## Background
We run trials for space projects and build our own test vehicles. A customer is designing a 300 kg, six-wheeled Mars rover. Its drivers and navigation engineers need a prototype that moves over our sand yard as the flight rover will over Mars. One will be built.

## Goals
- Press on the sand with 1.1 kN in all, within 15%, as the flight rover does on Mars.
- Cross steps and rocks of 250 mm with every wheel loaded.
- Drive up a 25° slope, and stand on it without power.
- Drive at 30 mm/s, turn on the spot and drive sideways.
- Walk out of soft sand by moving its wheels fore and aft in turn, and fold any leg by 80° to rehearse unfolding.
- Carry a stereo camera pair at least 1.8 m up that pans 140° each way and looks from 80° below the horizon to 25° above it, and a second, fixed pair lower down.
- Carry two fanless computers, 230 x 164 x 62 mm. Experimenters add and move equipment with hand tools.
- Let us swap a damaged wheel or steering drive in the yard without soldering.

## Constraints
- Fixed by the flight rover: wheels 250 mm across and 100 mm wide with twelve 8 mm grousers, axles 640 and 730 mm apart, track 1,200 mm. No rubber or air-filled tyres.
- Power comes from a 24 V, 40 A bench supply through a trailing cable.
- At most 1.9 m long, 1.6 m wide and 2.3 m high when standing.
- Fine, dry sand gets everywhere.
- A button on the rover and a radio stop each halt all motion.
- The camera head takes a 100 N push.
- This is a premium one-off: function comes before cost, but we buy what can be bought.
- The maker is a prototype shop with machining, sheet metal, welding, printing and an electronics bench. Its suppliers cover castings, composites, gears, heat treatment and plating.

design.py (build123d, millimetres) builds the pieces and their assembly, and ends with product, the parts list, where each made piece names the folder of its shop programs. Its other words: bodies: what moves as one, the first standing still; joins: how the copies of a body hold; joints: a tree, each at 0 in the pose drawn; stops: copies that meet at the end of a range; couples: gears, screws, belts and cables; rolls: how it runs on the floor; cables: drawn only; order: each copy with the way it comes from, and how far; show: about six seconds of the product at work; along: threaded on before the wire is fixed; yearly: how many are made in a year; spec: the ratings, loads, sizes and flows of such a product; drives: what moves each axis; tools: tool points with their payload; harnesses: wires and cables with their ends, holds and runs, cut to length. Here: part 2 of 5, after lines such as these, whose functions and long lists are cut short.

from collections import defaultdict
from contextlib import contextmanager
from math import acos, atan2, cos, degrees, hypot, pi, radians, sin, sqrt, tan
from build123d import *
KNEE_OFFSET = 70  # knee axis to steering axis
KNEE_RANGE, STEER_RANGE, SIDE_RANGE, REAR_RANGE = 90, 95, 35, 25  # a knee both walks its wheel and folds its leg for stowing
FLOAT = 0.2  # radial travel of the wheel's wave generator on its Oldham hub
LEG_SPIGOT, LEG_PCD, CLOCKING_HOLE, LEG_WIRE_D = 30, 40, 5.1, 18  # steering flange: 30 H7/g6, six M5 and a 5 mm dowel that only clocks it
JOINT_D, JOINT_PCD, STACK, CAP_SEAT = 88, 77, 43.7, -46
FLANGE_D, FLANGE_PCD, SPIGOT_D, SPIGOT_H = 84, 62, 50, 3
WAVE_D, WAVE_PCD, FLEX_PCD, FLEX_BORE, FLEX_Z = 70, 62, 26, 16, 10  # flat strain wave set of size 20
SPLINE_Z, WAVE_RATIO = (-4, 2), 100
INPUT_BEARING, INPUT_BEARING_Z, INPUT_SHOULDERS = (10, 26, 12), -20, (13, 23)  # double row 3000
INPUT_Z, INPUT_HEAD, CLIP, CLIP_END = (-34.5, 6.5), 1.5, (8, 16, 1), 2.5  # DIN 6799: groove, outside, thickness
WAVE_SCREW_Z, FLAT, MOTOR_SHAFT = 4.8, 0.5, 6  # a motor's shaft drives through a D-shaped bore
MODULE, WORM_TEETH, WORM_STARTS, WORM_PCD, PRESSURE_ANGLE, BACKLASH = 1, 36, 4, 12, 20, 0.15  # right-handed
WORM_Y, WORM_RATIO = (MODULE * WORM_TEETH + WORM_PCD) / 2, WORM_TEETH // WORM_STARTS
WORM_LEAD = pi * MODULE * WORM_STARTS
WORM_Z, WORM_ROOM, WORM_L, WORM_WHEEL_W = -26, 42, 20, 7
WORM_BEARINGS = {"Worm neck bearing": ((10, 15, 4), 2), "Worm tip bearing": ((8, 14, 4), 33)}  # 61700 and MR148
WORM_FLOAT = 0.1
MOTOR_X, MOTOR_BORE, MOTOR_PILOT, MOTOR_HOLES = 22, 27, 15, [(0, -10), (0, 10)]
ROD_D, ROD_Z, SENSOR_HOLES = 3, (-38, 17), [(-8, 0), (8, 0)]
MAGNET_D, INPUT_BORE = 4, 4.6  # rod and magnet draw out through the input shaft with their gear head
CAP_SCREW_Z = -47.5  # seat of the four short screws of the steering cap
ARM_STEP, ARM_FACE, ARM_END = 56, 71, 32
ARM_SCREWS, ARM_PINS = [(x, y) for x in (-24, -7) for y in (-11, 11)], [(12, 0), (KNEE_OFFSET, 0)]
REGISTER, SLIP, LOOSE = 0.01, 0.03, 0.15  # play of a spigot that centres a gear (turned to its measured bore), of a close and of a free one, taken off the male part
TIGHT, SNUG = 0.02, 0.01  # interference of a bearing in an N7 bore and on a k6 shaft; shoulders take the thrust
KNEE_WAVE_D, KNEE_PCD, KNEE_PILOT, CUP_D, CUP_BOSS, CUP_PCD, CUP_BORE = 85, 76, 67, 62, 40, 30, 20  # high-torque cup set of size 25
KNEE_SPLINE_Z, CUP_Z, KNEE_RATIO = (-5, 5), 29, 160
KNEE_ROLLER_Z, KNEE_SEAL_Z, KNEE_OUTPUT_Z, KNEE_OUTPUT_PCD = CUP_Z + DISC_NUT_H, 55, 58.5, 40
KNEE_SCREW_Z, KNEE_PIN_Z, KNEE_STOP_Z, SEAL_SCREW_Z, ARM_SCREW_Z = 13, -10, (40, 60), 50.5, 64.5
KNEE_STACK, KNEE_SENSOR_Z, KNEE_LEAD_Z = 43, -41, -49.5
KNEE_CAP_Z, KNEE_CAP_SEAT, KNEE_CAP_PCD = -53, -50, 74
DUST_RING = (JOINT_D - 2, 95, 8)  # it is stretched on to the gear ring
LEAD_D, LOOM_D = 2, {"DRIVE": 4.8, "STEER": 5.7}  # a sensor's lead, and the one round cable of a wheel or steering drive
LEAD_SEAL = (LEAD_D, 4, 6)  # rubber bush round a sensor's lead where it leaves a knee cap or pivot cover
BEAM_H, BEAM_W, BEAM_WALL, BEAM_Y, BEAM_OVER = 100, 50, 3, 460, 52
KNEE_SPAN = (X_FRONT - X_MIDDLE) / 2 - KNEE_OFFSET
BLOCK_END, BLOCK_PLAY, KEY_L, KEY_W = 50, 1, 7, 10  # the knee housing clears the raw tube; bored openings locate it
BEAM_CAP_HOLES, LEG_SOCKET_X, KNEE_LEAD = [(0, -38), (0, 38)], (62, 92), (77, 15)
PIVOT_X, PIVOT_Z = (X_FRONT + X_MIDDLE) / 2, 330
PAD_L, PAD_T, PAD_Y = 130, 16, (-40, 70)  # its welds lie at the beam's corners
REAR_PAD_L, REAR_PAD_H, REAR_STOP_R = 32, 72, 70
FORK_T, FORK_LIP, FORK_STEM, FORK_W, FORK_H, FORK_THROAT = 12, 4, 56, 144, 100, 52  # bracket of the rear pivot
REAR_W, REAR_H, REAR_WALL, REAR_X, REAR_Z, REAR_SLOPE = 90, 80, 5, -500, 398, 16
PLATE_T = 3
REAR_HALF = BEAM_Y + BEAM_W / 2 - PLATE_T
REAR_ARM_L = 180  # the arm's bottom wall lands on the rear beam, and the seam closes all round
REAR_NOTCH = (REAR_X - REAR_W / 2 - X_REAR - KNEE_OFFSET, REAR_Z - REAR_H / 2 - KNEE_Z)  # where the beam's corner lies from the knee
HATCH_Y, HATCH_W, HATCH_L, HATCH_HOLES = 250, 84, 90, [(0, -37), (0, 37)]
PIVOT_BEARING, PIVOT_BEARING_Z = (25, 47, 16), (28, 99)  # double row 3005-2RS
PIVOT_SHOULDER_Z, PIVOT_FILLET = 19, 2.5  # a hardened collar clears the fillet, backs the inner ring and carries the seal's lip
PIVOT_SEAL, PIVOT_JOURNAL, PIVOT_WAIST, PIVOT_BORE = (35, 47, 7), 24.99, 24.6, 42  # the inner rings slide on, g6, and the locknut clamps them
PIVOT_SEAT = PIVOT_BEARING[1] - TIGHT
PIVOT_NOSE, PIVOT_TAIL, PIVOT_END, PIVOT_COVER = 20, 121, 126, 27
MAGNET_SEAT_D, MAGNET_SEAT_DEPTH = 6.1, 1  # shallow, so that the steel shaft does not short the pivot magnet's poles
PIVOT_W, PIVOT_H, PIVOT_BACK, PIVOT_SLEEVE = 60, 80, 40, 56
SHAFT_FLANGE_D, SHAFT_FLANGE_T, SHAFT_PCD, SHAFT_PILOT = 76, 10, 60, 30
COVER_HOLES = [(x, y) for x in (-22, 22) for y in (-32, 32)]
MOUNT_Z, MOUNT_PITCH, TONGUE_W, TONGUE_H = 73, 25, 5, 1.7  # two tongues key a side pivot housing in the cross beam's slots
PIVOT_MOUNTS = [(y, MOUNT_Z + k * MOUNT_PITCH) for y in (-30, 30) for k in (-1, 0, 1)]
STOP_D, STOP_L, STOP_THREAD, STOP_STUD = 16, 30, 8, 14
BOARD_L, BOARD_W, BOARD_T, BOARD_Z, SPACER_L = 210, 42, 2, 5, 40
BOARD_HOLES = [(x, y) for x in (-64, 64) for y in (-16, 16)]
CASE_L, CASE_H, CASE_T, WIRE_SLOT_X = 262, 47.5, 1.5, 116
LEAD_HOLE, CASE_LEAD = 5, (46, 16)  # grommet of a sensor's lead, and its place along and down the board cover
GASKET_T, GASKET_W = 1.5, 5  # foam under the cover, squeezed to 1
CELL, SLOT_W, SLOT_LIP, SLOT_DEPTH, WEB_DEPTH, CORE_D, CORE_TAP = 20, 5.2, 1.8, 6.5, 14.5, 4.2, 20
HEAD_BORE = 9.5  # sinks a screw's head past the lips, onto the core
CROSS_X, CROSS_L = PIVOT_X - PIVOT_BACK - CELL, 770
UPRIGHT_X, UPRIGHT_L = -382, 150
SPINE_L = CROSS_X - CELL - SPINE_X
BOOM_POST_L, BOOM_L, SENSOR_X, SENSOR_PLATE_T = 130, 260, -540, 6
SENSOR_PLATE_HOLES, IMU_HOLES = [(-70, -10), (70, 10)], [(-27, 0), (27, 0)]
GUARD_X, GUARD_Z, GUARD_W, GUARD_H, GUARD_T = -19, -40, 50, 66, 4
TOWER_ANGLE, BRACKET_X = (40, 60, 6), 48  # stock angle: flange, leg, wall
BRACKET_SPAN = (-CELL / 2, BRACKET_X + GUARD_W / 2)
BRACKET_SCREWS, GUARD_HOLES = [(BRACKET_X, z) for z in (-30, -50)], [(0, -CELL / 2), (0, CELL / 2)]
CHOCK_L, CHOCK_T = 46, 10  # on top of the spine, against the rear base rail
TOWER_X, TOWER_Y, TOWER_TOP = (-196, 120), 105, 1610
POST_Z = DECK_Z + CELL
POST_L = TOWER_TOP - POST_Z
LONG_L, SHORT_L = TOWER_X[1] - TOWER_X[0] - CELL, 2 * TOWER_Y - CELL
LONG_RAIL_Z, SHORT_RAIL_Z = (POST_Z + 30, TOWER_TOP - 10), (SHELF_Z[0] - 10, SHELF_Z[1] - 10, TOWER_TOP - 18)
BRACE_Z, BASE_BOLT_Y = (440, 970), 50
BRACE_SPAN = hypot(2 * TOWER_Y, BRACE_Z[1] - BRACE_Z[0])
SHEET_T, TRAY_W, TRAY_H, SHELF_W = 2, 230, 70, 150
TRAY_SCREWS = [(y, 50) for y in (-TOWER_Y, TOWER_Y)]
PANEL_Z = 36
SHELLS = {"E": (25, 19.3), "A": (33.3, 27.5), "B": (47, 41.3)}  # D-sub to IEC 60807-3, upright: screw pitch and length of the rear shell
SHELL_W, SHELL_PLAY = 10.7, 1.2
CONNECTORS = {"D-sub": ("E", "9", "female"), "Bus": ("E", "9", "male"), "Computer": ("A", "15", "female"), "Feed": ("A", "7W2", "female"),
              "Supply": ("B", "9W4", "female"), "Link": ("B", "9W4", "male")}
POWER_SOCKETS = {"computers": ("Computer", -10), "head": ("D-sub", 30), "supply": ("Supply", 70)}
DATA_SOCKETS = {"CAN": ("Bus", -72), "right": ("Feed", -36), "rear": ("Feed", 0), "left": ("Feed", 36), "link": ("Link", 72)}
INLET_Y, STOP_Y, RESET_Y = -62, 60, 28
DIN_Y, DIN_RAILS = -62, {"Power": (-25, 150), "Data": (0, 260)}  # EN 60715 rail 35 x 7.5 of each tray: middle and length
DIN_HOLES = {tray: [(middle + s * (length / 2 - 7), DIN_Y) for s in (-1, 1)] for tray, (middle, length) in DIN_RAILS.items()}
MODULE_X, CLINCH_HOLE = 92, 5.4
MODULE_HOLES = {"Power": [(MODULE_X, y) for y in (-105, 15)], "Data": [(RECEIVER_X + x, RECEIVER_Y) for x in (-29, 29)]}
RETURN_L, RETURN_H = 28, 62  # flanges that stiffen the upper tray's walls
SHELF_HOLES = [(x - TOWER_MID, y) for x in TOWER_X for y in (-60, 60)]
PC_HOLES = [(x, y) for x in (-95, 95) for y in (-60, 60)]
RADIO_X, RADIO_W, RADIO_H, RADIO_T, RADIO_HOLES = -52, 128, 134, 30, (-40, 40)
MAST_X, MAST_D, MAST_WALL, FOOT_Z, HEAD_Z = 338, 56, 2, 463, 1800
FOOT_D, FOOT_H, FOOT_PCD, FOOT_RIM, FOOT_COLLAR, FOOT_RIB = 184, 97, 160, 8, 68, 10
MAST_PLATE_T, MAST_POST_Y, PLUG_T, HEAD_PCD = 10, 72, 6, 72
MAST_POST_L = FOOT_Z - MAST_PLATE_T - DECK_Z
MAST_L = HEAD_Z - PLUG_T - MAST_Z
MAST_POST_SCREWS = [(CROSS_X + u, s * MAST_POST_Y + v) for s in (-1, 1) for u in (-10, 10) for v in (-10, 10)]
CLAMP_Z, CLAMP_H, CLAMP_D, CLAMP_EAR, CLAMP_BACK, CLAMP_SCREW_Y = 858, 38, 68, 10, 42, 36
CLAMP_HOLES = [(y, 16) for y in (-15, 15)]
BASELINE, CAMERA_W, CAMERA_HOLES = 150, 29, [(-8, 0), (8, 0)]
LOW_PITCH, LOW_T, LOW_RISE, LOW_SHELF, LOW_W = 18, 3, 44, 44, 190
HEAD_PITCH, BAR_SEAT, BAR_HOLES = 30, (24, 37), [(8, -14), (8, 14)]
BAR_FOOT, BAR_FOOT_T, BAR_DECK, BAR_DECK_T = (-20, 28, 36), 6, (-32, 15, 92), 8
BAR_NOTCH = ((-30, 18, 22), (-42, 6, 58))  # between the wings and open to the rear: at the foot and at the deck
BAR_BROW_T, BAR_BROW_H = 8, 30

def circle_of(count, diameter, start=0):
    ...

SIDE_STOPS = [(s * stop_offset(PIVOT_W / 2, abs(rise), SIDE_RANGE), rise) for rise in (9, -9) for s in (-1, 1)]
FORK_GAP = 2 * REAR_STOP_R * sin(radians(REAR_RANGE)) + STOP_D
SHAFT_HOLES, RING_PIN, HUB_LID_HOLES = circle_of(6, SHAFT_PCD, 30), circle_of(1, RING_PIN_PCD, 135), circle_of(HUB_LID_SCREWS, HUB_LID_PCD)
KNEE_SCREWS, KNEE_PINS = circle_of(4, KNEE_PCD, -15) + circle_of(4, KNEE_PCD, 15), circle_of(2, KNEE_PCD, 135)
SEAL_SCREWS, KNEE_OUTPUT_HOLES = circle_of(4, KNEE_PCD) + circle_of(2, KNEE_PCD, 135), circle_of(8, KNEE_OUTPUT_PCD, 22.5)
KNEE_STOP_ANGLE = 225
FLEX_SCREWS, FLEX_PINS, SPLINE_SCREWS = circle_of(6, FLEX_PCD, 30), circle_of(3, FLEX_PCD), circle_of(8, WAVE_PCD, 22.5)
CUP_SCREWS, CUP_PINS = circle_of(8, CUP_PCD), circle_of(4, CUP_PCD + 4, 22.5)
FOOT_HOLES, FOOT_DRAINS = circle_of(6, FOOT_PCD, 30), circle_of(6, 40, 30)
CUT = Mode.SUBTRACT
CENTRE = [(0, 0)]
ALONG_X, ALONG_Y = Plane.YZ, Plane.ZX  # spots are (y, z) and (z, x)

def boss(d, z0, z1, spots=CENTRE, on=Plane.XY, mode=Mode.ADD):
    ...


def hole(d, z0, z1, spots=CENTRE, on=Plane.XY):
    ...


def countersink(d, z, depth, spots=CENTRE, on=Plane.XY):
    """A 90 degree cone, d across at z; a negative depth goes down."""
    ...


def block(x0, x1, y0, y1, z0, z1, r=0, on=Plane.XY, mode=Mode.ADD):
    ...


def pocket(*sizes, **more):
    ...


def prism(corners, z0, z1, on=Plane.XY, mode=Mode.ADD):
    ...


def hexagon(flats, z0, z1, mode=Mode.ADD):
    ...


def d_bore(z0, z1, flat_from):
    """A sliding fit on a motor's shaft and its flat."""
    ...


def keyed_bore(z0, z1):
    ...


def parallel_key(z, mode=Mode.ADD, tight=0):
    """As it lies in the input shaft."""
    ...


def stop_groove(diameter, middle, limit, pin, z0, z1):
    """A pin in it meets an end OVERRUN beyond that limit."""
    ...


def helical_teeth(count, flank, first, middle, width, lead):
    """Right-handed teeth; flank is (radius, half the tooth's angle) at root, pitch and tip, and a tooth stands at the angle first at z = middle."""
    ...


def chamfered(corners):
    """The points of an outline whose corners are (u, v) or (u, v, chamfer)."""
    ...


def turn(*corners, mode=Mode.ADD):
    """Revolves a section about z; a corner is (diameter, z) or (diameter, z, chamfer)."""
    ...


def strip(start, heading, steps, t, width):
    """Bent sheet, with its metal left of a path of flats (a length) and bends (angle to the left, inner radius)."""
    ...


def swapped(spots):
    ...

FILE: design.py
def make_steering_cap():
    with BuildPart() as cap:
        turn((0, -55), (62, -55), (JOINT_D, -47), (JOINT_D, -STACK, 0.5), (WORM_ROOM - 0.1, -STACK), (WORM_ROOM - 0.1, 1 - STACK, 0.3), (0, 1 - STACK))
        for d, head, seat, start in ((4.5, 7.5, CAP_SEAT, 0), (3.4, 6.5, CAP_SCREW_Z, 45)):
            hole(d, seat, -STACK, circle_of(4, JOINT_PCD, start))
            hole(head, -60, seat, circle_of(4, JOINT_PCD, start))
        hole(2, 1 - STACK, -4 - STACK, SENSOR_HOLES)
    return cap.part


def make_knee_cap():
    """It clamps the beam's inner wall to the knee housing, and its spigot centres the one in the other."""
    wall = -KNEE_STACK - BEAM_WALL
    with BuildPart() as cap:
        turn((0, KNEE_CAP_Z), (JOINT_D, KNEE_CAP_Z, 0.5), (JOINT_D, wall, 0.5), (WORM_ROOM - SLIP, wall), (WORM_ROOM - SLIP, KNEE_SENSOR_Z, 0.5), (0, KNEE_SENSOR_Z))
        hole(6.6, KNEE_CAP_SEAT, wall, circle_of(4, KNEE_CAP_PCD, 45))
        hole(11, KNEE_CAP_Z, KNEE_CAP_SEAT, circle_of(4, KNEE_CAP_PCD, 45))
        hole(2, KNEE_SENSOR_Z - 5, KNEE_SENSOR_Z, swapped(SENSOR_HOLES))
        pocket(-8, 14, -4, 4, KNEE_LEAD_Z - 2, KNEE_SENSOR_Z, r=3.5)  # way of the sensor's lead
        hole(3, 0, JOINT_D / 2, [(0, KNEE_LEAD_Z)], ALONG_X)
        hole(LEAD_SEAL[1], JOINT_D / 2 - LEAD_SEAL[2], JOINT_D / 2, [(0, KNEE_LEAD_Z)], ALONG_X)
    return cap.part


def make_knee_arm():
    tip = -KNEE_OFFSET - ARM_END
    with BuildPart() as arm:
        with BuildSketch(Plane.XY.offset(ARM_STEP)):
            with BuildLine():
                crown = CenterArc((0, 0), JOINT_D / 2, -104, 208)
                Polyline(crown @ 1, (tip, 19), (tip, -19), crown @ 0)
            make_face()
        extrude(amount=ARM_FACE - ARM_STEP)
        hole(SPIGOT_D, ARM_STEP, KNEE_OUTPUT_Z)
        countersink(SPIGOT_D + 1, ARM_STEP, 0.5)
        hole(6.6, KNEE_OUTPUT_Z, ARM_FACE, KNEE_OUTPUT_HOLES)
        hole(11, ARM_SCREW_Z, ARM_FACE, KNEE_OUTPUT_HOLES)
        stop_groove(KNEE_PCD, KNEE_STOP_ANGLE, KNEE_RANGE, 6, ARM_STEP, KNEE_STOP_Z[1] + 0.5)
        hole(5.5, ARM_STEP, ARM_FACE, [(x - KNEE_OFFSET, y) for x, y in ARM_SCREWS])
        hole(6, ARM_FACE - 7, ARM_FACE, [(x - KNEE_OFFSET, y) for x, y in ARM_PINS])
    return arm.part


# ---------------------------------------------------------------- bogies

def box_tube(width, height, wall, x0, x1):
    block(-width / 2, width / 2, -height / 2, height / 2, x0, x1, on=ALONG_X)
    pocket(wall - width / 2, width / 2 - wall, wall - height / 2, height / 2 - wall, x0, x1, on=ALONG_X)


def knee_openings(x, inward):
    """+y is inboard. The input shaft passes along the slot, which the housing's key then fills."""
    hole(KNEE_WAVE_D, -BEAM_W, 0, [(0, x)], ALONG_Y)
    pocket(x - inward * BEAM_OVER, x, -BEAM_W, 0, -KEY_W / 2, KEY_W / 2)
    hole(WORM_ROOM, 0, BEAM_W, [(0, x)], ALONG_Y)
    hole(6.6, 0, BEAM_W, [(u, x + v) for u, v in circle_of(4, KNEE_CAP_PCD)], ALONG_Y)
    hole(12.3, 0, BEAM_H, [(x + inward * u, 0) for u in LEG_SOCKET_X])  # M12 panel sockets
    hole(LEAD_HOLE, 0, BEAM_H, [(x + inward * KNEE_LEAD[0], KNEE_LEAD[1])])


def board_openings(height):
    hole(3, height / 2 - 6, height, BOARD_HOLES)
    for x in (-WIRE_SLOT_X, WIRE_SLOT_X):
        pocket(x - 11, x + 11, -19, 19, 0, height, r=6)


def make_side_beam():
    with BuildPart() as beam:
        box_tube(BEAM_W, BEAM_H, BEAM_WALL, -KNEE_SPAN - BEAM_OVER, KNEE_SPAN + BEAM_OVER)
        for end in (-1, 1):
            knee_openings(end * KNEE_SPAN, -end)
        board_openings(BEAM_H)
    return beam.part


def make_pivot_pad():
    with BuildPart() as pad:
        block(-PAD_L / 2, PAD_L / 2, *PAD_Y, 0, PAD_T, r=4)
        hole(SHAFT_PILOT, 0, PAD_T)
        countersink(SHAFT_PILOT + 1, PAD_T, -0.5)
        hole(6, 0, PAD_T, SHAFT_HOLES)
        hole(STOP_THREAD, 0, PAD_T, SIDE_STOPS)
    return pad.part


def make_rear_stop_pad():
    with BuildPart() as pad:
        block(-REAR_PAD_L / 2, REAR_PAD_L / 2, -REAR_PAD_H / 2, REAR_PAD_H / 2, 0, PAD_T, r=4)
        hole(STOP_THREAD, 0, PAD_T)
    return pad.part


def make_rear_pivot_bracket():
    """x is up. Its lips embrace the rear upright, the spine's screws bear on it, and its two forks catch the stop pins."""
    back, drop = -FORK_T - FORK_LIP, REAR_Z - PIVOT_Z
    with BuildPart() as bracket:
        with BuildSketch(Plane.XY.offset(back)) as plan:
            Rectangle(FORK_H, FORK_W)
            Rectangle(drop + 2 * CELL, FORK_STEM, align=(Align.MAX, Align.CENTER))
            with Locations((0, -FORK_W / 2), (0, FORK_W / 2)):
                RectangleRounded(FORK_GAP, FORK_W - 2 * FORK_THROAT, 9, mode=CUT)
            fillet(plan.vertices().sort_by_distance((-FORK_H / 2, 0, 0))[:2], 16)
        extrude(amount=-back)
        pocket(-2 * drop, FORK_H, -CELL - 0.1, CELL + 0.1, back, -FORK_T)
        hole(SHAFT_PILOT, -FORK_T, 0)
        countersink(SHAFT_PILOT + 1, 0, -0.5)
        hole(6, back, 0, SHAFT_HOLES)
        over_cores = [(z - drop, y) for y, z in SPINE_REAR]
        hole(5.5, -FORK_T, 0, over_cores)
        hole(HEAD_BORE, -FORK_T / 2, 0, over_cores)
    return bracket.part


def make_rear_beam():
    """Along x; its +y faces the rear."""
    with BuildPart() as beam:
        box_tube(REAR_W, REAR_H, REAR_WALL, -REAR_HALF, REAR_HALF)
        board_openings(REAR_H)
        hole(PIVOT_SLEEVE, -REAR_W, REAR_W, on=ALONG_Y)
        hole(5, 0, REAR_W, COVER_HOLES, ALONG_Y)
        for end in (-1, 1):
            pocket(-REAR_H, 28, end * (BEAM_Y - 21), end * (BEAM_Y + 40), -18, REAR_W, r=9, on=ALONG_Y)  # room for knee motor and wires
            pocket(end * HATCH_Y - 28, end * HATCH_Y + 28, -28, 28, 0, REAR_H, r=8)
            hole(4, 0, REAR_H, [(end * HATCH_Y + x, y) for y, x in HATCH_HOLES])
    return beam.part


def rear_arm(side):
    with BuildPart() as arm:
        box_tube(BEAM_W, BEAM_H, BEAM_WALL, -BEAM_OVER, REAR_ARM_L)
        with Locations(Rot(0, REAR_SLOPE, 0) * Pos(REAR_NOTCH[0], 0, REAR_NOTCH[1])):
            Box(2 * REAR_W, BEAM_W, 2 * REAR_H, align=(Align.MIN, Align.CENTER, Align.MIN), mode=CUT)  # the rear beam lies in this notch
        knee_openings(0, 1)
        if side > 0:
            mirror(about=Plane.XZ, mode=Mode.REPLACE)
    return arm.part


def make_left_rear_arm():
    return rear_arm(1)


def make_right_rear_arm():
    return rear_arm(-1)


def make_beam_cap():
    with BuildPart() as cap:
        block(-BEAM_W / 2, BEAM_W / 2, -BEAM_H / 2, BEAM_H / 2, 0, PLATE_T, r=1.5)
        hole(3.4, 0, PLATE_T, BEAM_CAP_HOLES)
        countersink(6.8, PLATE_T, -2, BEAM_CAP_HOLES)
    return cap.part


def make_beam_end_plate():
    with BuildPart() as plate:
        block(-REAR_W / 2, REAR_W / 2, -REAR_H / 2, REAR_H / 2, 0, PLATE_T, r=1.5)
    return plate.part


def make_hatch():
    with BuildPart() as hatch:
        block(-HATCH_W / 2, HATCH_W / 2, -HATCH_L / 2, HATCH_L / 2, 0, PLATE_T, r=3)
        hole(4.5, 0, PLATE_T, HATCH_HOLES)
    return hatch.part


PIVOT_WAIST_Z = (PIVOT_BEARING_Z[0] + PIVOT_BEARING[2] + 3, PIVOT_BEARING_Z[1] - 3)


def make_pivot_shaft():
    d, thread, (low, high) = PIVOT_JOURNAL, PIVOT_BEARING_Z[1] + PIVOT_BEARING[2], PIVOT_WAIST_Z
    with BuildPart() as shaft:
        turn((0, -SPIGOT_H), (SHAFT_PILOT - SLIP, -SPIGOT_H, 0.5), (SHAFT_PILOT - SLIP, 0), (SHAFT_FLANGE_D, 0, 0.5),
             (SHAFT_FLANGE_D, SHAFT_FLANGE_T, 0.5), (PIVOT_SEAL[0], SHAFT_FLANGE_T), (PIVOT_SEAL[0], PIVOT_SHOULDER_Z, 0.3), (d, PIVOT_SHOULDER_Z),
             (d, low - 1), (PIVOT_WAIST, low), (PIVOT_WAIST, high), (d, high + 1), (d, PIVOT_END, 1), (0, PIVOT_END))
        rings = shaft.edges().filter_by(GeomType.CIRCLE)
        fillet([rings.sort_by_distance(root)[0] for root in ((d / 2, 0, PIVOT_SHOULDER_Z), (PIVOT_SEAL[0] / 2, 0, SHAFT_FLANGE_T))], PIVOT_FILLET)
        turn((22.7, thread - 2), (d + 1, thread - 2), (d + 1, thread + 1), (22.7, thread + 1), mode=CUT)  # relief of the M25 x 1.5 locknut thread
        hole(MAGNET_SEAT_D, PIVOT_END - MAGNET_SEAT_DEPTH, PIVOT_END)
        hole(6.6, 0, SHAFT_FLANGE_T, SHAFT_HOLES)
    return shaft.part


def make_pivot_collar():
    low, high, bore = PIVOT_SHOULDER_Z, PIVOT_BEARING_Z[0], PIVOT_BEARING[0] + SLIP
    with BuildPart() as collar:
        turn((bore, low, PIVOT_FILLET + 0.1), (PIVOT_SEAL[0], low, 0.3), (PIVOT_SEAL[0], high, 2), (bore, high, 0.3))
    return collar.part


def make_pivot_spacer():
    low, high = PIVOT_BEARING_Z[0] + PIVOT_BEARING[2], PIVOT_BEARING_Z[1]
    with BuildPart() as spacer:
        middle, collar = (low + high) / 2, PIVOT_BORE - 0.5  # the collar holds it on the axis until the shaft is in
        turn((25.3, low, 0.8), (31, low, 0.3), (31, middle - 4), (collar, middle - 4, 0.5), (collar, middle + 4, 0.5), (31, middle + 4), (31, high, 0.3), (25.3, high, 0.8))
    return spacer.part


def pivot_seats():
    seat, low, high = PIVOT_SEAT, PIVOT_BEARING_Z[0] + PIVOT_BEARING[2], PIVOT_BEARING_Z[1]
    turn((0, PIVOT_NOSE), (seat + 1, PIVOT_NOSE), (seat, PIVOT_NOSE + 0.5), (seat, low), (PIVOT_BORE, low), (PIVOT_BORE, high), (seat, high),
         (seat, PIVOT_TAIL - 0.5), (seat + 1, PIVOT_TAIL), (0, PIVOT_TAIL), mode=CUT)


def make_side_pivot_housing():
    with BuildPart() as housing:
        block(-PIVOT_BACK, PIVOT_W / 2, -PIVOT_H / 2, PIVOT_H / 2, PIVOT_NOSE, PIVOT_TAIL)
        pocket(-PIVOT_BACK, -PIVOT_W / 2, -PIVOT_H, PIVOT_H, PIVOT_NOSE, PIVOT_NOSE + 22)  # face for the two rear stop pins
        for y in (-CELL / 2, CELL / 2):
            block(-PIVOT_BACK - TONGUE_H, -PIVOT_BACK, y - TONGUE_W / 2, y + TONGUE_W / 2, PIVOT_NOSE + 22, PIVOT_TAIL)
        pivot_seats()
        hole(5, PIVOT_TAIL - 14, PIVOT_TAIL, COVER_HOLES)
        hole(5.5, -PIVOT_BACK, 0, PIVOT_MOUNTS, ALONG_X)
        hole(9.5, 10 - PIVOT_BACK, PIVOT_W, PIVOT_MOUNTS, ALONG_X)
    return housing.part


def make_rear_pivot_housing():
    with BuildPart() as housing:
        turn((0, PIVOT_NOSE), (PIVOT_SLEEVE - LOOSE, PIVOT_NOSE, 1), (PIVOT_SLEEVE - LOOSE, PIVOT_TAIL), (0, PIVOT_TAIL))
        block(-PIVOT_W / 2, PIVOT_W / 2, -PIVOT_H / 2, PIVOT_H / 2, PIVOT_TAIL - 10, PIVOT_TAIL, r=8)
        pivot_seats()
        hole(5.5, PIVOT_TAIL - 10, PIVOT_TAIL, COVER_HOLES)
    return housing.part


def make_pivot_cover():
    top, floor = PIVOT_TAIL + PIVOT_COVER, PIVOT_END + 6
    with BuildPart() as cover:
        block(-PIVOT_W / 2, PIVOT_W / 2, -PIVOT_H / 2, PIVOT_H / 2, PIVOT_TAIL, top, r=8)
        hole(44, PIVOT_TAIL, floor)
        hole(2, floor, floor + 5, swapped(SENSOR_HOLES))
        hole(5.5, PIVOT_TAIL, top, COVER_HOLES)
        hole(9.5, PIVOT_TAIL + 20, top, COVER_HOLES)
        hole(3, 0, PIVOT_W, [(0, floor - 2.5)], ALONG_X)  # way of the sensor's lead
        hole(LEAD_SEAL[1], PIVOT_W / 2 - LEAD_SEAL[2], PIVOT_W, [(0, floor - 2.5)], ALONG_X)
    return cover.part


def make_drive_board():
    with BuildPart() as board:
        block(-BOARD_L / 2, BOARD_L / 2, -BOARD_W / 2, BOARD_W / 2, 0, BOARD_T)
        hole(3.2, 0, BOARD_T, BOARD_HOLES)
    return board.part


COVER_WALL = CASE_H - 2 * CASE_T
COVER = ((-BEAM_W / 2, CASE_H), -90, [COVER_WALL, (90, CASE_T), BEAM_W - 4 * CASE_T, (90, CASE_T), COVER_WALL], CASE_T, CASE_L - 2 * CASE_T)


def make_board_cover():
    """A channel along z, open toward +y; a plate is welded all round to each end."""
    with BuildPart() as cover:
        strip(*COVER)
        hole(3.4, 0, CASE_T, BOARD_HOLES, ALONG_Y)
        hole(12.3, 0, CASE_T, on=ALONG_Y)  # M12 panel socket
        hole(LEAD_HOLE, -BEAM_W, 0, swapped([CASE_LEAD]), ALONG_X)
    return cover.part


def make_cover_end():
    with BuildPart() as plate:
        block(-BEAM_W / 2, BEAM_W / 2, 0, CASE_H, 0, CASE_T)
        fillet(plate.edges().filter_by(Axis.Z).group_by(Axis.Y)[0], 2 * CASE_T)
    return plate.part


def make_cover_gasket():
    x, y = CASE_L / 2, BEAM_W / 2
    with BuildPart() as gasket:
        block(-x, x, -y, y, 0, GASKET_T)
        pocket(2 * CASE_T - x, x - 2 * CASE_T, GASKET_W - y, y - GASKET_W, 0, GASKET_T, r=2)
    return gasket.part


# ---------------------------------------------------------------- chassis and tower

def cell_centres(cells):
    return [CELL * (k - (cells - 1) / 2) for k in range(cells)]


def profile_section(wide, high):
    """Outline, hollow and core centres of a slotted profile of so many cells."""
    slot = [(SLOT_W / 2, 0), (SLOT_W / 2, SLOT_LIP), (5.8, SLOT_LIP), (5.8, 3), (2.8, 6), (2.8, SLOT_DEPTH)]
    bay = [(4.5, WEB_DEPTH), (4.5, 7), (2, 4), (2, 2.5)]  # a deep profile's hollow reaches out between each two slots
    outline, hollow = [], []
    for quarter, (along, deep) in enumerate(((wide, high), (high, wide)) * 2):
        u, v = along * CELL / 2, deep * CELL / 2
        side, wall = [(1 - u, -v)], [(WEB_DEPTH - u, WEB_DEPTH - v)]
        for line, centres, half in ((side, cell_centres(along), slot), (wall, cell_centres(along - 1) * (high > 2), bay)):
            for centre in centres:
                line += [(centre - a, b - v) for a, b in half] + [(centre + a, b - v) for a, b in half[::-1]]
        side += [(u - 1, -v), (u - 0.3, 0.3 - v)]
        for _ in range(quarter):
            side, wall = ([(-b, a) for a, b in line] for line in (side, wall))
        outline += side
        hollow += wall * (wide > 1)
    return outline, hollow, [(x, y) for x in cell_centres(wide) for y in cell_centres(high)]


def profile(wide, high, length, tapped=((), ()), through_x=(), through_y=(), sunk=0):
    """A length along z, with tapped cores at its two ends and M5 clearance holes across it; sunk is the side in y from which they are counterbored."""
    outline, hollow, cores = profile_section(wide, high)
    with BuildPart() as bar:
        prism(outline, 0, length)
        if hollow:
            prism(hollow, 0, length, mode=CUT)
        hole(CORE_D, 0, length, cores)
        for spots, z in zip(tapped, (0, length - CORE_TAP)):
            if spots:
                hole(5, z, z + CORE_TAP, spots)
        if through_x:
            hole(5.5, -wide * CELL, wide * CELL, through_x, ALONG_X)
        if through_y:
            hole(5.5, -high * CELL, high * CELL, swapped(through_y), ALONG_Y)
        if sunk:
            hole(HEAD_BORE, sunk * (high * CELL / 2 - SLOT_DEPTH), sunk * high * CELL, swapped(through_y), ALONG_Y)
            if through_x:
                hole(HEAD_BORE, wide * CELL / 2 - SLOT_DEPTH, wide * CELL, through_x, ALONG_X)
    return bar.part


SPINE_REAR, SPINE_FRONT = ([(x, y) for x in (-10, 10) for y in rows] for rows in (cell_centres(4), (-30, 30)))
DIAGONAL, FOUR_CORES = [(-10, -10), (10, 10)], [(x, y) for x in (-10, 10) for y in (-10, 10)]

# cells wide and high, length, tapped cores, holes along x as (y, z), holes along y as (x, z), side of the counterbores
PROFILES = {
    "spine": (2, 4, SPINE_L, (SPINE_REAR, SPINE_FRONT), (), ()),
    "cross_beam": (2, 4, CROSS_L, ((), ()), [(y, CROSS_L / 2 + x) for x, y in SPINE_FRONT], [(x - CROSS_X, CROSS_L / 2 - y) for x, y in MAST_POST_SCREWS], -1),
    "rear_upright": (2, 4, UPRIGHT_L, ((), [(-10, 30), (10, 30)]), (), [(x, 2 * CELL + y) for x, y in SPINE_REAR]),
    "boom_post": (2, 2, BOOM_POST_L, ((), DIAGONAL), (), ()),
    "boom": (2, 2, BOOM_L, ((), ()), (), [(-y, CELL - x) for x, y in DIAGONAL], 1),
    "mast_post": (2, 2, MAST_POST_L, (FOUR_CORES, FOUR_CORES), (), ()),
    "base_rail": (1, 1, 2 * TOWER_Y + CELL, ((), ()), (), [(0, TOWER_Y + CELL / 2 + s * y) for y in (BASE_BOLT_Y, TOWER_Y) for s in (-1, 1)]),
    "tower_post": (1, 1, POST_L, (CENTRE, ()), [(0, z - POST_Z) for z in LONG_RAIL_Z + BRACE_Z], [(0, z - POST_Z) for z in SHORT_RAIL_Z]),
    "long_rail": (1, 1, LONG_L, (CENTRE, CENTRE), (), ()),
    "radio_rail": (1, 1, LONG_L, (CENTRE, CENTRE), [(0, RADIO_X + x - TOWER_X[0] - CELL / 2) for x in RADIO_HOLES], ()),
    "short_rail": (1, 1, SHORT_L, (CENTRE, CENTRE), (), ()),
    "tower_brace": (1, 1, BRACE_SPAN + CELL, ((), ()), [(0, CELL / 2), (0, BRACE_SPAN + CELL / 2)], ()),
}


def make_spine():
    return profile(*PROFILES["spine"])


def make_cross_beam():
    return profile(*PROFILES["cross_beam"])


def make_rear_upright():
    return profile(*PROFILES["rear_upright"])


def make_boom_post():
    return profile(*PROFILES["boom_post"])


def make_boom():
    return profile(*PROFILES["boom"])


def make_mast_post():
    return profile(*PROFILES["mast_post"])


def make_base_rail():
    return profile(*PROFILES["base_rail"])


def make_tower_post():
    return profile(*PROFILES["tower_post"])


def make_long_rail():
    return profile(*PROFILES["long_rail"])


def make_radio_rail():
    return profile(*PROFILES["radio_rail"])


def make_short_rail():
    return profile(*PROFILES["short_rail"])


def make_tower_brace():
    return profile(*PROFILES["tower_brace"])


def channel_path(outside, height, width):
    """A U of sheet, open toward +y, with the inside of its floor at y = 0."""
    leg = height - 2 * SHEET_T
    return (-outside / 2, height - SHEET_T), -90, [leg, (90, SHEET_T), outside - 4 * SHEET_T, (90, SHEET_T), leg], SHEET_T, width


TRAY = channel_path(LONG_L, TRAY_H, TRAY_W)


def make_chafe_plate():
    with BuildPart() as plate:
        block(-GUARD_W / 2, GUARD_W / 2, -GUARD_H / 2, GUARD_H / 2, 0, GUARD_T, r=1.5)
        hole(5.5, 0, GUARD_T, GUARD_HOLES)
    return plate.part


def make_tower_chock():
    with BuildPart() as chock:
        block(-CHOCK_L / 2, CHOCK_L / 2, -CELL, CELL, 0, CHOCK_T, r=1.5)
        hole(5.5, 0, CHOCK_T, GUARD_HOLES)
    return chock.part


def tower_bracket(side):
    """Lies on its flange, with the corner along x. On the spine's top edge, the flange reaches back under the base rail."""
    (flange, leg, wall), (back, front), ahead = TOWER_ANGLE, BRACKET_SPAN, -side
    with BuildPart() as bracket:
        block(ahead * back, ahead * front, 0, flange, 0, wall)
        block(ahead * (front - GUARD_W), ahead * front, 0, wall, 0, leg)
        hole(5.5, 0, wall, [(-z, ahead * x) for x, z in BRACKET_SCREWS], ALONG_Y)
        hole(5.5, 0, wall, [(0, BASE_BOLT_Y - CELL)])
    return bracket.part


def make_left_tower_bracket():
    return tower_bracket(1)


def make_right_tower_bracket():
    return tower_bracket(-1)


def shell(connector):
    """The screw holes of a connector, and the length of its rear shell."""
    pitch, length = SHELLS[CONNECTORS[connector][0]]
    return [(-pitch / 2, 0), (pitch / 2, 0)], length


def tray(kind, panel_sockets, round_holes, returns=False):
    """y is up and z to the right; a round hole is (diameter, side, place across)."""
    with BuildPart() as flange:
        strip((0, 0), 0, [(90, SHEET_T), RETURN_L - 2 * SHEET_T], SHEET_T, RETURN_H)
    corners = [Plane((u * LONG_L / 2, TRAY_H - SHEET_T - RETURN_H / 2, v * TRAY_W / 2), (0, 0, v), (0, -u * v, 0)) for u in (-1, 1) for v in (-1, 1)]
    with BuildPart() as pan:
        strip(*TRAY)
        if returns:
            with Locations(*corners):
                add(flange.part)
        hole(5.5, -LONG_L, LONG_L, swapped(TRAY_SCREWS), ALONG_X)
        hole(CLINCH_HOLE, -SHEET_T, 0, [(-y, x) for x, y in DIN_HOLES[kind] + MODULE_HOLES[kind]], ALONG_Y)
        for connector, y in panel_sockets.values():
            screws, length = shell(connector)
            high, wide = (length + SHELL_PLAY) / 2, (SHELL_W + SHELL_PLAY) / 2
            pocket(PANEL_Z - high, PANEL_Z + high, -y - wide, -y + wide, -LONG_L, 0, r=2, on=ALONG_X)
            hole(3.2, -LONG_L, 0, [(PANEL_Z + u, -y) for u, _ in screws], ALONG_X)
        for d, side, y in round_holes:
            hole(d, 0, side * LONG_L, [(PANEL_Z, -y)], ALONG_X)
    return pan.part


INLET_HOLES, BUTTON_HOLES = [(27.3, -1, INLET_Y)], [(22.3, 1, STOP_Y), (16.2, 1, RESET_Y)]  # the buttons have the 22 and 16 mm bushes of IEC 60947-5-1


def make_power_tray():
    return tray("Power", POWER_SOCKETS, INLET_HOLES)


def make_data_tray():
    return tray("Data", DATA_SOCKETS, BUTTON_HOLES, returns=True)


def make_shelf():
    with BuildPart() as shelf:
        block(-LONG_L / 2 - CELL, LONG_L / 2 + CELL, -SHELF_W / 2, SHELF_W / 2, 0, SHEET_T, r=4)
        pocket(-80, 80, -45, 45, 0, SHEET_T, r=10)
        hole(5.5, 0, SHEET_T, SHELF_HOLES)
        hole(4.5, 0, SHEET_T, PC_HOLES)
    return shelf.part


def make_sensor_plate():
    with BuildPart() as plate:
        block(-92, 92, -90, 90, 0, SENSOR_PLATE_T, r=50)
        with BuildSketch():
            with Locations((0, -70), (0, -45), (0, 45), (0, 70)):
                SlotOverall(90, 8)
            with Locations((-55, 0), (55, 0)):
                SlotOverall(90, 8, rotation=90)
        extrude(amount=SENSOR_PLATE_T, mode=CUT)
        hole(5.5, 0, SENSOR_PLATE_T, SENSOR_PLATE_HOLES)
        hole(3, 0, SENSOR_PLATE_T, IMU_HOLES)
    return plate.part


# ---------------------------------------------------------------- mast

def make_mast_plate():
    with BuildPart() as plate:
        with BuildSketch() as plan:
            Circle(FOOT_D / 2)
            Rectangle(MAST_X - CROSS_X + CELL, FOOT_D, align=(Align.MAX, Align.CENTER))
            fillet(plan.vertices().group_by(Axis.X)[0], 5)
        extrude(amount=MAST_PLATE_T)
        hole(90, 0, MAST_PLATE_T)
        hole(5, 0, MAST_PLATE_T, FOOT_HOLES)
        over_posts = [(x - MAST_X, y) for x, y in MAST_POST_SCREWS]
        hole(5.5, 0, MAST_PLATE_T, over_posts)
        countersink(11.2, MAST_PLATE_T, -3, over_posts)
    return plate.part


def make_mast_foot():
    with BuildPart() as foot:
        turn((0, 0), (FOOT_D, 0, 0.5), (FOOT_D, FOOT_RIM, 1), (FOOT_D - 6, FOOT_RIM), (FOOT_D - 6, FOOT_RIM + 5), (FOOT_COLLAR + 6, FOOT_H),
             (MAST_D + 0.3, FOOT_H, 1), (MAST_D + 0.3, FOOT_RIM), (0, FOOT_RIM))
        with BuildSketch(Plane.XY.offset(FOOT_RIM)) as bays:  # between six gussets
            Circle(FOOT_D / 2)
            Circle(FOOT_COLLAR / 2, mode=CUT)
            for angle in (0, 60, 120):
                Rectangle(2 * FOOT_D, FOOT_RIB, rotation=angle, mode=CUT)
            fillet(bays.vertices().sort_by_distance((0, 0, 0))[:12], 11)
        extrude(amount=FOOT_H, mode=CUT)
        hole(5.5, 0, FOOT_RIM, FOOT_HOLES)
        hole(5.5, 0, FOOT_RIM, FOOT_DRAINS)  # screws in them hold it on the mill
    return foot.part


def make_mast_tube():  # stock carbon fibre tube, ordered to length
    with BuildPart() as tube:
        boss(MAST_D, 0, MAST_L)
        hole(MAST_D - 2 * MAST_WALL, 0, MAST_L)
    return tube.part


def make_mast_plug():
    spigot = MAST_D - 2 * MAST_WALL - 0.3
    with BuildPart() as plug:
        turn((40, -30, 0.5), (spigot, -30, 1), (spigot, 0), (84, 0, 0.5), (84, PLUG_T, 0.5), (40, PLUG_T, 0.5))
        hole(4.5, 0, PLUG_T, circle_of(4, HEAD_PCD, 45))
    return plug.part


def clamp_half(back, screw_hole):
    """Half a split collar on the -x side, 0.5 short of the middle."""
    with BuildPart() as clamp:
        with BuildSketch() as plan:
            Circle(CLAMP_D / 2)
            Rectangle(2 * CLAMP_EAR, 2 * CLAMP_SCREW_Y + 14)
            if back:
                Rectangle(2 * back, CLAMP_D)
            split(bisect_by=Plane.YZ.offset(-0.5), keep=Keep.BOTTOM)
            fillet([v for v in plan.vertices() if abs(v.X + CLAMP_EAR) < 0.01 and abs(v.Y) < CLAMP_SCREW_Y], 5.5)
            Circle(MAST_D / 2, mode=CUT)
        extrude(amount=CLAMP_H)
        ears = [(y, CLAMP_H / 2) for y in (-CLAMP_SCREW_Y, CLAMP_SCREW_Y)]
        hole(screw_hole, -CLAMP_EAR, 0, ears, ALONG_X)
        hole(9.5, -CLAMP_D, -CLAMP_EAR + 0.5, ears, ALONG_X)
        if back:
            hole(4, -back, 11 - back, CLAMP_HOLES, ALONG_X)
    return clamp.part


def make_clamp_saddle():
    return clamp_half(CLAMP_BACK, 5)


def make_clamp_cap():
    return clamp_half(0, 5.5)


LOW_BAR = ((0, 0), 90, [LOW_RISE, (90 - LOW_PITCH, 4), LOW_SHELF], LOW_T, LOW_W)
LOW_SEAT = Pos(-LOW_T - 4, LOW_RISE) * Rot(0, 0, -LOW_PITCH) * Pos(-LOW_SHELF / 2 - 2, LOW_T + 4) * Rot(-90, 0, 0)
LOW_TAB, LOW_SKIRT = 60, 18


def make_low_camera_bar():
    """y is up; the cameras stand on LOW_SEAT."""
    with BuildPart() as bar:
        strip(*LOW_BAR)
        for side in (-1, 1):
            pocket(-LOW_T, 0, 0, LOW_RISE - LOW_SKIRT, side * LOW_TAB / 2, side * LOW_W / 2)
            hole(3.4, -LOW_T - 1, 1, [(x, side * BASELINE / 2) for x, _ in CAMERA_HOLES], Plane(LOW_SEAT))
        hole(4.5, -LOW_T, 0, swapped(CLAMP_HOLES), ALONG_X)
    return bar.part


HEAD_SEAT = Pos(BAR_SEAT[0], 0, BAR_SEAT[1]) * Rot(0, HEAD_PITCH, 0)


def flare(*sections, mode=Mode.ADD):
    """Lofts between rectangles; each is (plane, (back, front, half the width))."""
    loft([on * Face(Wire.make_polygon([(back, -half), (front, -half), (front, half), (back, half)])) for on, (back, front, half) in sections], ruled=True, mode=mode)


def make_head_camera_bar():
    """Two wings flare from the foot to the camera seats; a brow stands between the cameras."""
    seat, floor, (_, front, _), between = Plane(HEAD_SEAT), Plane.XY.offset(BAR_FOOT_T), BAR_DECK, (BASELINE - CAMERA_W) / 2 - 1
    screws = [(x, s * BASELINE / 2) for x, _ in CAMERA_HOLES for s in (-1, 1)]
    with BuildPart() as bar:
        flare((floor, BAR_FOOT), (seat.offset(-BAR_DECK_T), BAR_DECK))
        for on, (x0, x1, half), t in ((floor, BAR_FOOT, BAR_FOOT_T), (seat, BAR_DECK, BAR_DECK_T)):
            block(x0, x1, -half, half, -t, 0, on=on)
        block(front - BAR_BROW_T, front, -between, between, 0, BAR_BROW_H, r=2, on=seat)
        flare(*zip((floor, seat), BAR_NOTCH), mode=CUT)
        hole(3.4, -BAR_DECK_T, 0, screws, seat)
        hole(8, -3 * BAR_DECK_T, -BAR_DECK_T, screws, seat)
        hole(4.5, 0, BAR_FOOT_T, BAR_HOLES)
    return bar.part


# ---------------------------------------------------------------- bought parts

HEADS = {2: (3.8, 1.5), 3: (5.5, 2.5), 4: (7, 3), 5: (8.5, 4), 6: (10, 5)}  # ISO 4762: head and key
PITCH = {2: 0.4, 3: 0.5, 4: 0.7, 5: 0.8, 6: 1, 8: 1.25}
WASHERS = {3: (3.2, 7, 0.5), 4: (4.3, 9, 0.8), 5: (5.3, 15, 2)}  # ISO 7089; M5 to DIN 7349, which bridges a slot and its lips


def make_cap_screw(d, length):
    head, key = HEADS[d]
    with BuildPart() as screw:
        turn((0, -length), (d, -length, 0.12 * d), (d, 0), (head, 0), (head, d, 0.1 * d), (0, d))
        hexagon(key, 0.45 * d, d, CUT)
    return screw.part


def make_button_screw(d, length):
    head = min(1.9 * d, 10.5)
    with BuildPart() as screw:
        turn((0, -length), (d, -length, 0.12 * d), (d, 0), (head, 0), (head, 0.1 * d), (1.5 * d, 0.35 * d), (0.8 * d, 0.55 * d), (0, 0.55 * d))
        hexagon(0.6 * d, 0.22 * d, d, CUT)
    return screw.part


def make_countersunk_screw(d, length):
    with BuildPart() as screw:
        turn((0, -length), (d, -length, 0.1 * d), (d, -0.62 * d), (2.24 * d, 0), (0, 0))
        hexagon(0.6 * d, -0.44 * d, 0, CUT)
    return screw.part


def make_set_screw():
    with BuildPart() as screw:
        turn((0, -4), (3, -4, 0.35), (3, 0), (0, 0))
        hexagon(1.5, -1.5, 0, CUT)
    return screw.part


def make_washer(bore, outside, thickness):
    with BuildPart() as washer:
        boss(outside, 0, thickness)
        hole(bore, 0, thickness)
    return washer.part


def make_stiff_nut():
    with BuildPart() as nut:
        hexagon(8, 0, 4.7)
        turn((0, 4.7), (7.5, 4.7), (6.4, 6.2), (0, 6.2))
        hole(5, 0, 6.2)
    return nut.part


def make_clinch_nut():
    with BuildPart() as nut:
        turn((4, -0.9), (CLINCH_HOLE, -0.9), (CLINCH_HOLE, 0), (7.9, 0), (7.9, 2), (4, 2))
    return nut.part


def make_rivet(grip):
    with BuildPart() as rivet:
        turn((0, -grip - 1.8), (3, -grip - 1.4), (5.2, -grip), (3, -grip), (3, 0), (5.2, 0), (3, 1.4), (0, 1.8))
    return rivet.part


def make_dowel(d, length):
    with BuildPart() as dowel:
        turn((0, 0), (d, 0, d / 10), (d, length, d / 10), (0, length))
    return dowel.part


def make_spring_pin(d, length):
    """ISO 8752, squeezed as fitted. It gives by the tenth that the holes of two pieces may differ, and leaves no backlash."""
    with BuildPart() as pin:
        turn((0.6 * d, 0), (d + SNUG, 0, d / 10), (d + SNUG, length, d / 10), (0.6 * d, length))
        pocket(0, d, -d / 20, d / 20, 0, length)
    return pin.part


def make_inner_ring(bore, outside, width):
    race = bore + 0.32 * (outside - bore)
    with BuildPart() as ring:
        turn((bore, 0), (race, 0), (race, width), (bore, width))
    return ring.part


def make_outer_ring(bore, outside, width):
    race, land = bore + 0.32 * (outside - bore) + 0.1, outside - 0.3 * (outside - bore)
    with BuildPart() as ring:
        turn((race, 0.3), (land, 0.3), (land, 0), (outside, 0), (outside, width), (land, width), (land, width - 0.3), (race, width - 0.3))
    return ring.part


def make_lip_seal(bore, outside, width):  # drawn as fitted: free, its lip is smaller than the shaft and its rim larger than the bore
    with BuildPart() as seal:
        turn((outside, 0), (outside, width), (bore + 1.5, width), (bore, 1.5), (bore, 0.5), (bore + 2, 0.5), (bore + 3.5, width - 1.2),
             (outside - 2.5, width - 1.2), (outside - 2.5, 0))
    return seal.part


def make_circular_spline():
    with BuildPart() as spline:
        turn((50.2, SPLINE_Z[0]), (WAVE_D - REGISTER, SPLINE_Z[0], 0.3), (WAVE_D - REGISTER, SPLINE_Z[1], 0.3), (50.2, SPLINE_Z[1]))
        hole(3.4, *SPLINE_Z, SPLINE_SCREWS)
    return spline.part


def make_flexspline():
    with BuildPart() as cup:
        turn((49, SPLINE_Z[0]), (50, SPLINE_Z[0]), (50, FLEX_Z - 0.5), (34, FLEX_Z - 0.5), (34, FLEX_Z), (FLEX_BORE, FLEX_Z),
             (FLEX_BORE, FLEX_Z - 4), (34, FLEX_Z - 4), (34, FLEX_Z - 1), (49, FLEX_Z - 1))
        hole(4.5, FLEX_Z - 4, FLEX_Z, FLEX_SCREWS)
        hole(4, FLEX_Z - 4, FLEX_Z, FLEX_PINS)
    return cup.part


def make_knee_circular_spline():
    low, high = KNEE_SPLINE_Z
    with BuildPart() as spline:
        turn((CUP_D + 0.2, low), (KNEE_WAVE_D - SLIP, low, 0.5), (KNEE_WAVE_D - SLIP, high, 0.3), (KNEE_PILOT - SLIP, high), (KNEE_PILOT - SLIP, high + 2, 0.3),
             (CUP_D + 0.2, high + 2))
        hole(4.5, low, high, KNEE_SCREWS)
        hole(5, low, high, KNEE_PINS)
    return spline.part


def make_knee_flexspline():
    with BuildPart() as cup:
        turn((CUP_D - 1, KNEE_SPLINE_Z[0]), (CUP_D, KNEE_SPLINE_Z[0]), (CUP_D, CUP_Z - 0.5), (CUP_BOSS, CUP_Z - 0.5), (CUP_BOSS, CUP_Z), (CUP_BORE, CUP_Z),
             (CUP_BORE, CUP_Z - 4), (CUP_BOSS, CUP_Z - 4), (CUP_BOSS, CUP_Z - 1), (CUP_D - 1, CUP_Z - 1))
        hole(6.6, CUP_Z - 4, CUP_Z, CUP_SCREWS)
        hole(4, CUP_Z - 4, CUP_Z, CUP_PINS)
    return cup.part


def make_wave_generator(outside=48.9, rim=1, shaft_end=INPUT_Z[1]):
    hub, top = INPUT_SHOULDERS[0] + 2, shaft_end - CLIP_END
    with BuildPart() as plug:
        turn((0, -8), (hub, -8), (hub, SPLINE_Z[0]), (outside, SPLINE_Z[0]), (outside, rim, 0.5), (CLIP[1], rim), (CLIP[1], top), (0, top))
        keyed_bore(-8, top)
    return plug.part


OLDHAM_BARREL, OLDHAM_DOG = 10, (4, 13)  # the coupling's sliding ring is drawn as one with the hub's two dogs


def make_floating_wave_generator():
    width, span = (size / 2 + FLOAT for size in OLDHAM_DOG)
    with BuildPart() as plug:
        turn((OLDHAM_BARREL + 2 * FLOAT, SPLINE_Z[0]), (48.9, SPLINE_Z[0]), (48.9, 1, 0.5), (OLDHAM_BARREL + 2 * FLOAT, 1))
        pocket(-span, span, -width, width, -2, 1)
    return plug.part


def make_oldham_hub():
    (width, span), low, top = (size / 2 for size in OLDHAM_DOG), SPLINE_Z[0], WAVE_SCREW_Z + 2.5
    with BuildPart() as hub:
        turn((0, low - 2), (14, low - 2), (14, low), (OLDHAM_BARREL, low), (OLDHAM_BARREL, 1), (14, 1), (14, top), (0, top))
        block(-span, span, -width, width, -1.9, 1)
        d_bore(low - 2, top, low)
        hole(3, 0, 8, [(0, WAVE_SCREW_Z)], ALONG_X)
    return hub.part


def make_shaft_key():
    with BuildPart() as key:
        parallel_key(0)
    return key.part


def make_shaft_clip():
    groove, outside, thickness = CLIP
    with BuildPart() as clip:
        boss(outside, 0, thickness)
        hole(groove, 0, thickness)
        pocket(0, outside, -0.43 * groove, 0.43 * groove, 0, thickness)
    return clip.part


def make_worm_wheel():  # its throat is drawn straight
    r, face = MODULE * WORM_TEETH / 2, radians(PRESSURE_ANGLE)

    def half_tooth(radius):
        roll = acos(min(1, r * cos(face) / radius))
        return degrees(pi * MODULE / 4 / r + tan(face) - face - tan(roll) + roll)

    with BuildPart() as wheel:
        helical_teeth(WORM_TEETH, [(r + k * MODULE, half_tooth(r + k * MODULE)) for k in (-1.25, 0, 1)], 180 / WORM_TEETH, WORM_Z, WORM_WHEEL_W,
                      pi * WORM_PCD * WORM_RATIO)
        boss(18, INPUT_Z[0] + INPUT_HEAD, WORM_Z)
        boss(INPUT_SHOULDERS[0] + 2, WORM_Z, INPUT_BEARING_Z)
        keyed_bore(INPUT_Z[0], INPUT_BEARING_Z)
    return wheel.part


def make_worm():
    flank = [(WORM_PCD / 2 + k * MODULE, (pi * MODULE / 4 - BACKLASH / 2 - k * MODULE * tan(radians(PRESSURE_ANGLE))) * 360 / WORM_LEAD) for k in (-1.25, 0, 1)]
    ((neck, _, width), low), ((tip, _, _), high) = WORM_BEARINGS.values()
    with BuildPart() as worm:
        helical_teeth(WORM_STARTS, flank, 0, MOTOR_X, WORM_L, WORM_LEAD)
        turn((0, low), (neck + SNUG, low, 0.3), (neck + SNUG, low + width), (11.5, low + width), (11.5, 11), (9.4, 11), (9.4, high - WORM_FLOAT),
             (tip - SNUG, high - WORM_FLOAT), (tip - SNUG, high + width, 0.4), (0, high + width))
        d_bore(low, high + width, low + 3)
    return worm.part


def make_gearmotor(gearhead, length):
    """Planetary head, motor and encoder behind the face at z = 0."""
    with BuildPart() as motor:
        turn((0, -length), (22, -length, 0.5), (22, -gearhead - 43), (25, -gearhead - 43), (25, -gearhead), (26, -gearhead), (26, 0),
             (MOTOR_PILOT - SLIP, 0), (MOTOR_PILOT - SLIP, 2, 0.1), (13, 2), (13, 1.5), (6.1, 1.5), (6.1, -10), (0, -10))
        hole(3, -6, 0, MOTOR_HOLES)
    return motor.part


def make_motor_shaft():
    with BuildPart() as shaft:
        turn((0, -10), (MOTOR_SHAFT, -10), (MOTOR_SHAFT, 22, 0.4), (0, 22))
        pocket(MOTOR_SHAFT / 2 - FLAT, 4, -3, 3, 4, 22)
    return shaft.part


def make_angle_sensor():
    with BuildPart() as sensor:
        block(-11, 11, -6, 6, 0, 3, r=2)
        hole(2.2, 0, 3, SENSOR_HOLES)
    return sensor.part


def make_sensor_magnet():
    with BuildPart() as magnet:
        boss(MAGNET_D, -1, 3)
        hole(ROD_D + 0.05, 0, 3)
    return magnet.part


def make_pivot_magnet():
    with BuildPart() as magnet:
        boss(6, 0, 3)
    return magnet.part


def make_locknut():
    with BuildPart() as nut:
        turn((25, 0), (32, 0), (38, 1.7), (38, 7), (25, 7))
        with PolarLocations(19, 4):
            Box(4, 5, 14, mode=CUT)
    return nut.part


def make_stop_pin():
    with BuildPart() as pin:
        turn((0, -STOP_STUD), (STOP_THREAD, -STOP_STUD, 0.8), (STOP_THREAD, 0), (STOP_D, 0), (STOP_D, STOP_L, 1), (0, STOP_L))
        hexagon(6, STOP_L - 6, STOP_L, CUT)
    return pin.part


def make_leg_socket():
    """It comes through the beam's wall from inside, with its pigtail on."""
    with BuildPart() as socket:
        turn((0, -9), (10, -9), (10, -BEAM_WALL - 3), (12, -BEAM_WALL - 3), (12, 13), (0, 13))
        hexagon(15, -BEAM_WALL - 3, -BEAM_WALL)
    return socket.part


LEG_PLUG_H = 34


def make_leg_plug():
    with BuildPart() as plug:
        turn((12, 5), (15, 5, 0.5), (15, 16, 0.5), (13, 16), (13, 26), (14.5, 26), (14.5, LEG_PLUG_H, 2), (0, LEG_PLUG_H), (0, 13), (12, 13))
    return plug.part


def make_lead_grommet():
    with BuildPart() as grommet:
        turn((LEAD_D, -3), (LEAD_HOLE, -3, 0.4), (LEAD_HOLE, 0), (8, 0), (7, 1.5), (LEAD_D, 1.5))
    return grommet.part


def make_dust_ring():
    bore, outside, width = DUST_RING
    with BuildPart() as ring:
        turn((bore, 2), (outside - 2, 0), (outside, 0), (outside - 3, 3), (outside, 3), (outside, width, 1), (bore, width))
    return ring.part


def make_grommet():
    with BuildPart() as grommet:
        turn((LOOM_D["STEER"], -4), (10, -4, 0.5), (10, 0), (15, 0), (13, 5), (LOOM_D["STEER"], 5))
    return grommet.part


def make_leg_grommet():
    bore, rim = LEG_WIRE_D - 2, LEG_WIRE_D + 4
    with BuildPart() as grommet:
        turn((bore, -3), (LEG_WIRE_D, -3, 0.4), (LEG_WIRE_D, 0), (rim, 0), (rim, 1, 0.5), (bore, 1, 0.9))
    return grommet.part


def make_tie_mount(tube=0):
    with BuildPart() as mount:
        block(-9, 9, -9, 9, 0, 1.5, r=2)
        block(-4, 4, -4, 4, 1.5, 4.5)
        pocket(-4, 4, -2, 2, 1.5, 3.2)
        if tube:
            block(-9, 9, -9, 9, -1.4, 0, r=2)
            hole(tube, -9, 9, [(-tube / 2, 0)], ALONG_Y)
    return mount.part


def make_tether_saddle():
    with BuildPart() as saddle:
        block(-8, CELL + 7, -8, 8, 0, 2, r=3)
        block(-5, 5, -7, 7, 2, 6)
        pocket(-5, 5, -4, 4, 2, 4)
        hole(5.5, 0, 2, [(CELL, 0)])
    return saddle.part


def make_standoff(length):
    with BuildPart() as standoff:
        hexagon(5, 0, length)
        boss(3, -5, 0)
        hole(3, length - min(8, length - 1), length)
    return standoff.part


SLOT_BAR_HOLES, SLOT_BAR_L = [(0, k * MOUNT_PITCH) for k in (-1, 0, 1)], 78  # in its place it is flush with the cross beam's end


def make_slot_nut(length=12, spots=CENTRE):
    """It lies under the lips of a slot whose face is z = 0, and runs along y."""
    with BuildPart() as nut:
        prism([(-4.5, -SLOT_LIP), (-4.5, -3.8), (-2.7, -5.6), (2.7, -5.6), (4.5, -3.8), (4.5, -SLOT_LIP)], -length / 2, length / 2, Plane.XZ)
        hole(5, -6, 0, spots)
    return nut.part


def make_angle_bracket(leg=2 * CELL):
    """Its corner runs along y, its legs along +x and +z."""
    with BuildPart() as bracket:
        prism([(0, 0), (leg, 0), (leg, 4), (4, leg), (0, leg)], -CELL, CELL, Plane.XZ)
        pocket(4, leg, 3 - CELL, CELL - 3, 4, leg)
        hole(5.5, 0, 4, [(leg - 10, y) for y in (-10, 10)])
        hole(5.5, 0, 4, [(y, leg - 10) for y in (-10, 10)], ALONG_X)
    return bracket.part


def make_panel_nut(d, flats, height=4):
    with BuildPart() as nut:
        hexagon(flats, 0, height)
        hole(d, 0, height)
    return nut.part


def make_bogie_socket():
    with BuildPart() as socket:
        boss(12, -8, 13)
        hexagon(15, 0, 3)
    return socket.part


def make_bogie_plug():
    """Angled M12 plug; its cable leaves along +x."""
    with BuildPart() as plug:
        turn((12, 4), (15, 4, 0.5), (15, 15), (13, 15), (13, 28, 2), (0, 28), (0, 13), (12, 13))
        boss(10, 0, 22, [(0, 21)], ALONG_X)
    return plug.part


def make_din_rail(kind):
    middle, length = DIN_RAILS[kind]
    half = [(12.5, 1), (12.5, 7.5), (17.5, 7.5), (17.5, 6.5), (13.5, 6.5), (13.5, 0)]
    with BuildPart() as rail:
        prism(half + [(-y, z) for y, z in half[::-1]], -length / 2, length / 2, ALONG_X)
        hole(4.5, 0, 1, [(x - middle, 0) for x, _ in DIN_HOLES[kind]])
    return rail.part


def rail_foot(width):
    pocket(-width, width, -17.5, 17.5, 6.5, 7.5)
    pocket(-width, width, -16.9, 16.9, 4, 6.5)


def make_end_bracket(width, depth, height):
    with BuildPart() as bracket:
        prism(chamfered([(-depth / 2, 4), (depth / 2, 4), (depth / 2, height, 4), (-depth / 2, height, 4)]), -width / 2, width / 2, ALONG_X)
        rail_foot(width)
    return bracket.part


def make_rail_module(width, depth, shoulder, height, poles, entry, lever=False):
    """A device that clips over the rail's flanges, with a row of push-in terminals on each shoulder."""
    with BuildPart() as module:
        block(-width / 2, width / 2, -depth / 2, depth / 2, 4, shoulder)
        block(-width / 2, width / 2, 16 - depth / 2, depth / 2 - 16, shoulder, height)
        rail_foot(width)
        hole(entry, shoulder - 3, shoulder, [(width / poles * (k - (poles - 1) / 2), s * (depth / 2 - 8)) for k in range(poles) for s in (-1, 1)])
        for x in (width / poles * k - width / 2 for k in range(1, poles)):  # seams between the poles
            pocket(x - 0.25, x + 0.25, -depth, depth, height - 0.5, height)
            for s in (-1, 1):
                pocket(x - 0.25, x + 0.25, s * (depth / 2 - 0.5), s * depth, 4, shoulder)
        if lever:
            block(-5, 5, -2, 6, height, height + 6, r=1)
            for s in (-1, 1):  # mouths for a comb busbar
                pocket(-4, 4, s * (depth / 2 - 4), s * depth, 22, 30)
    return module.part
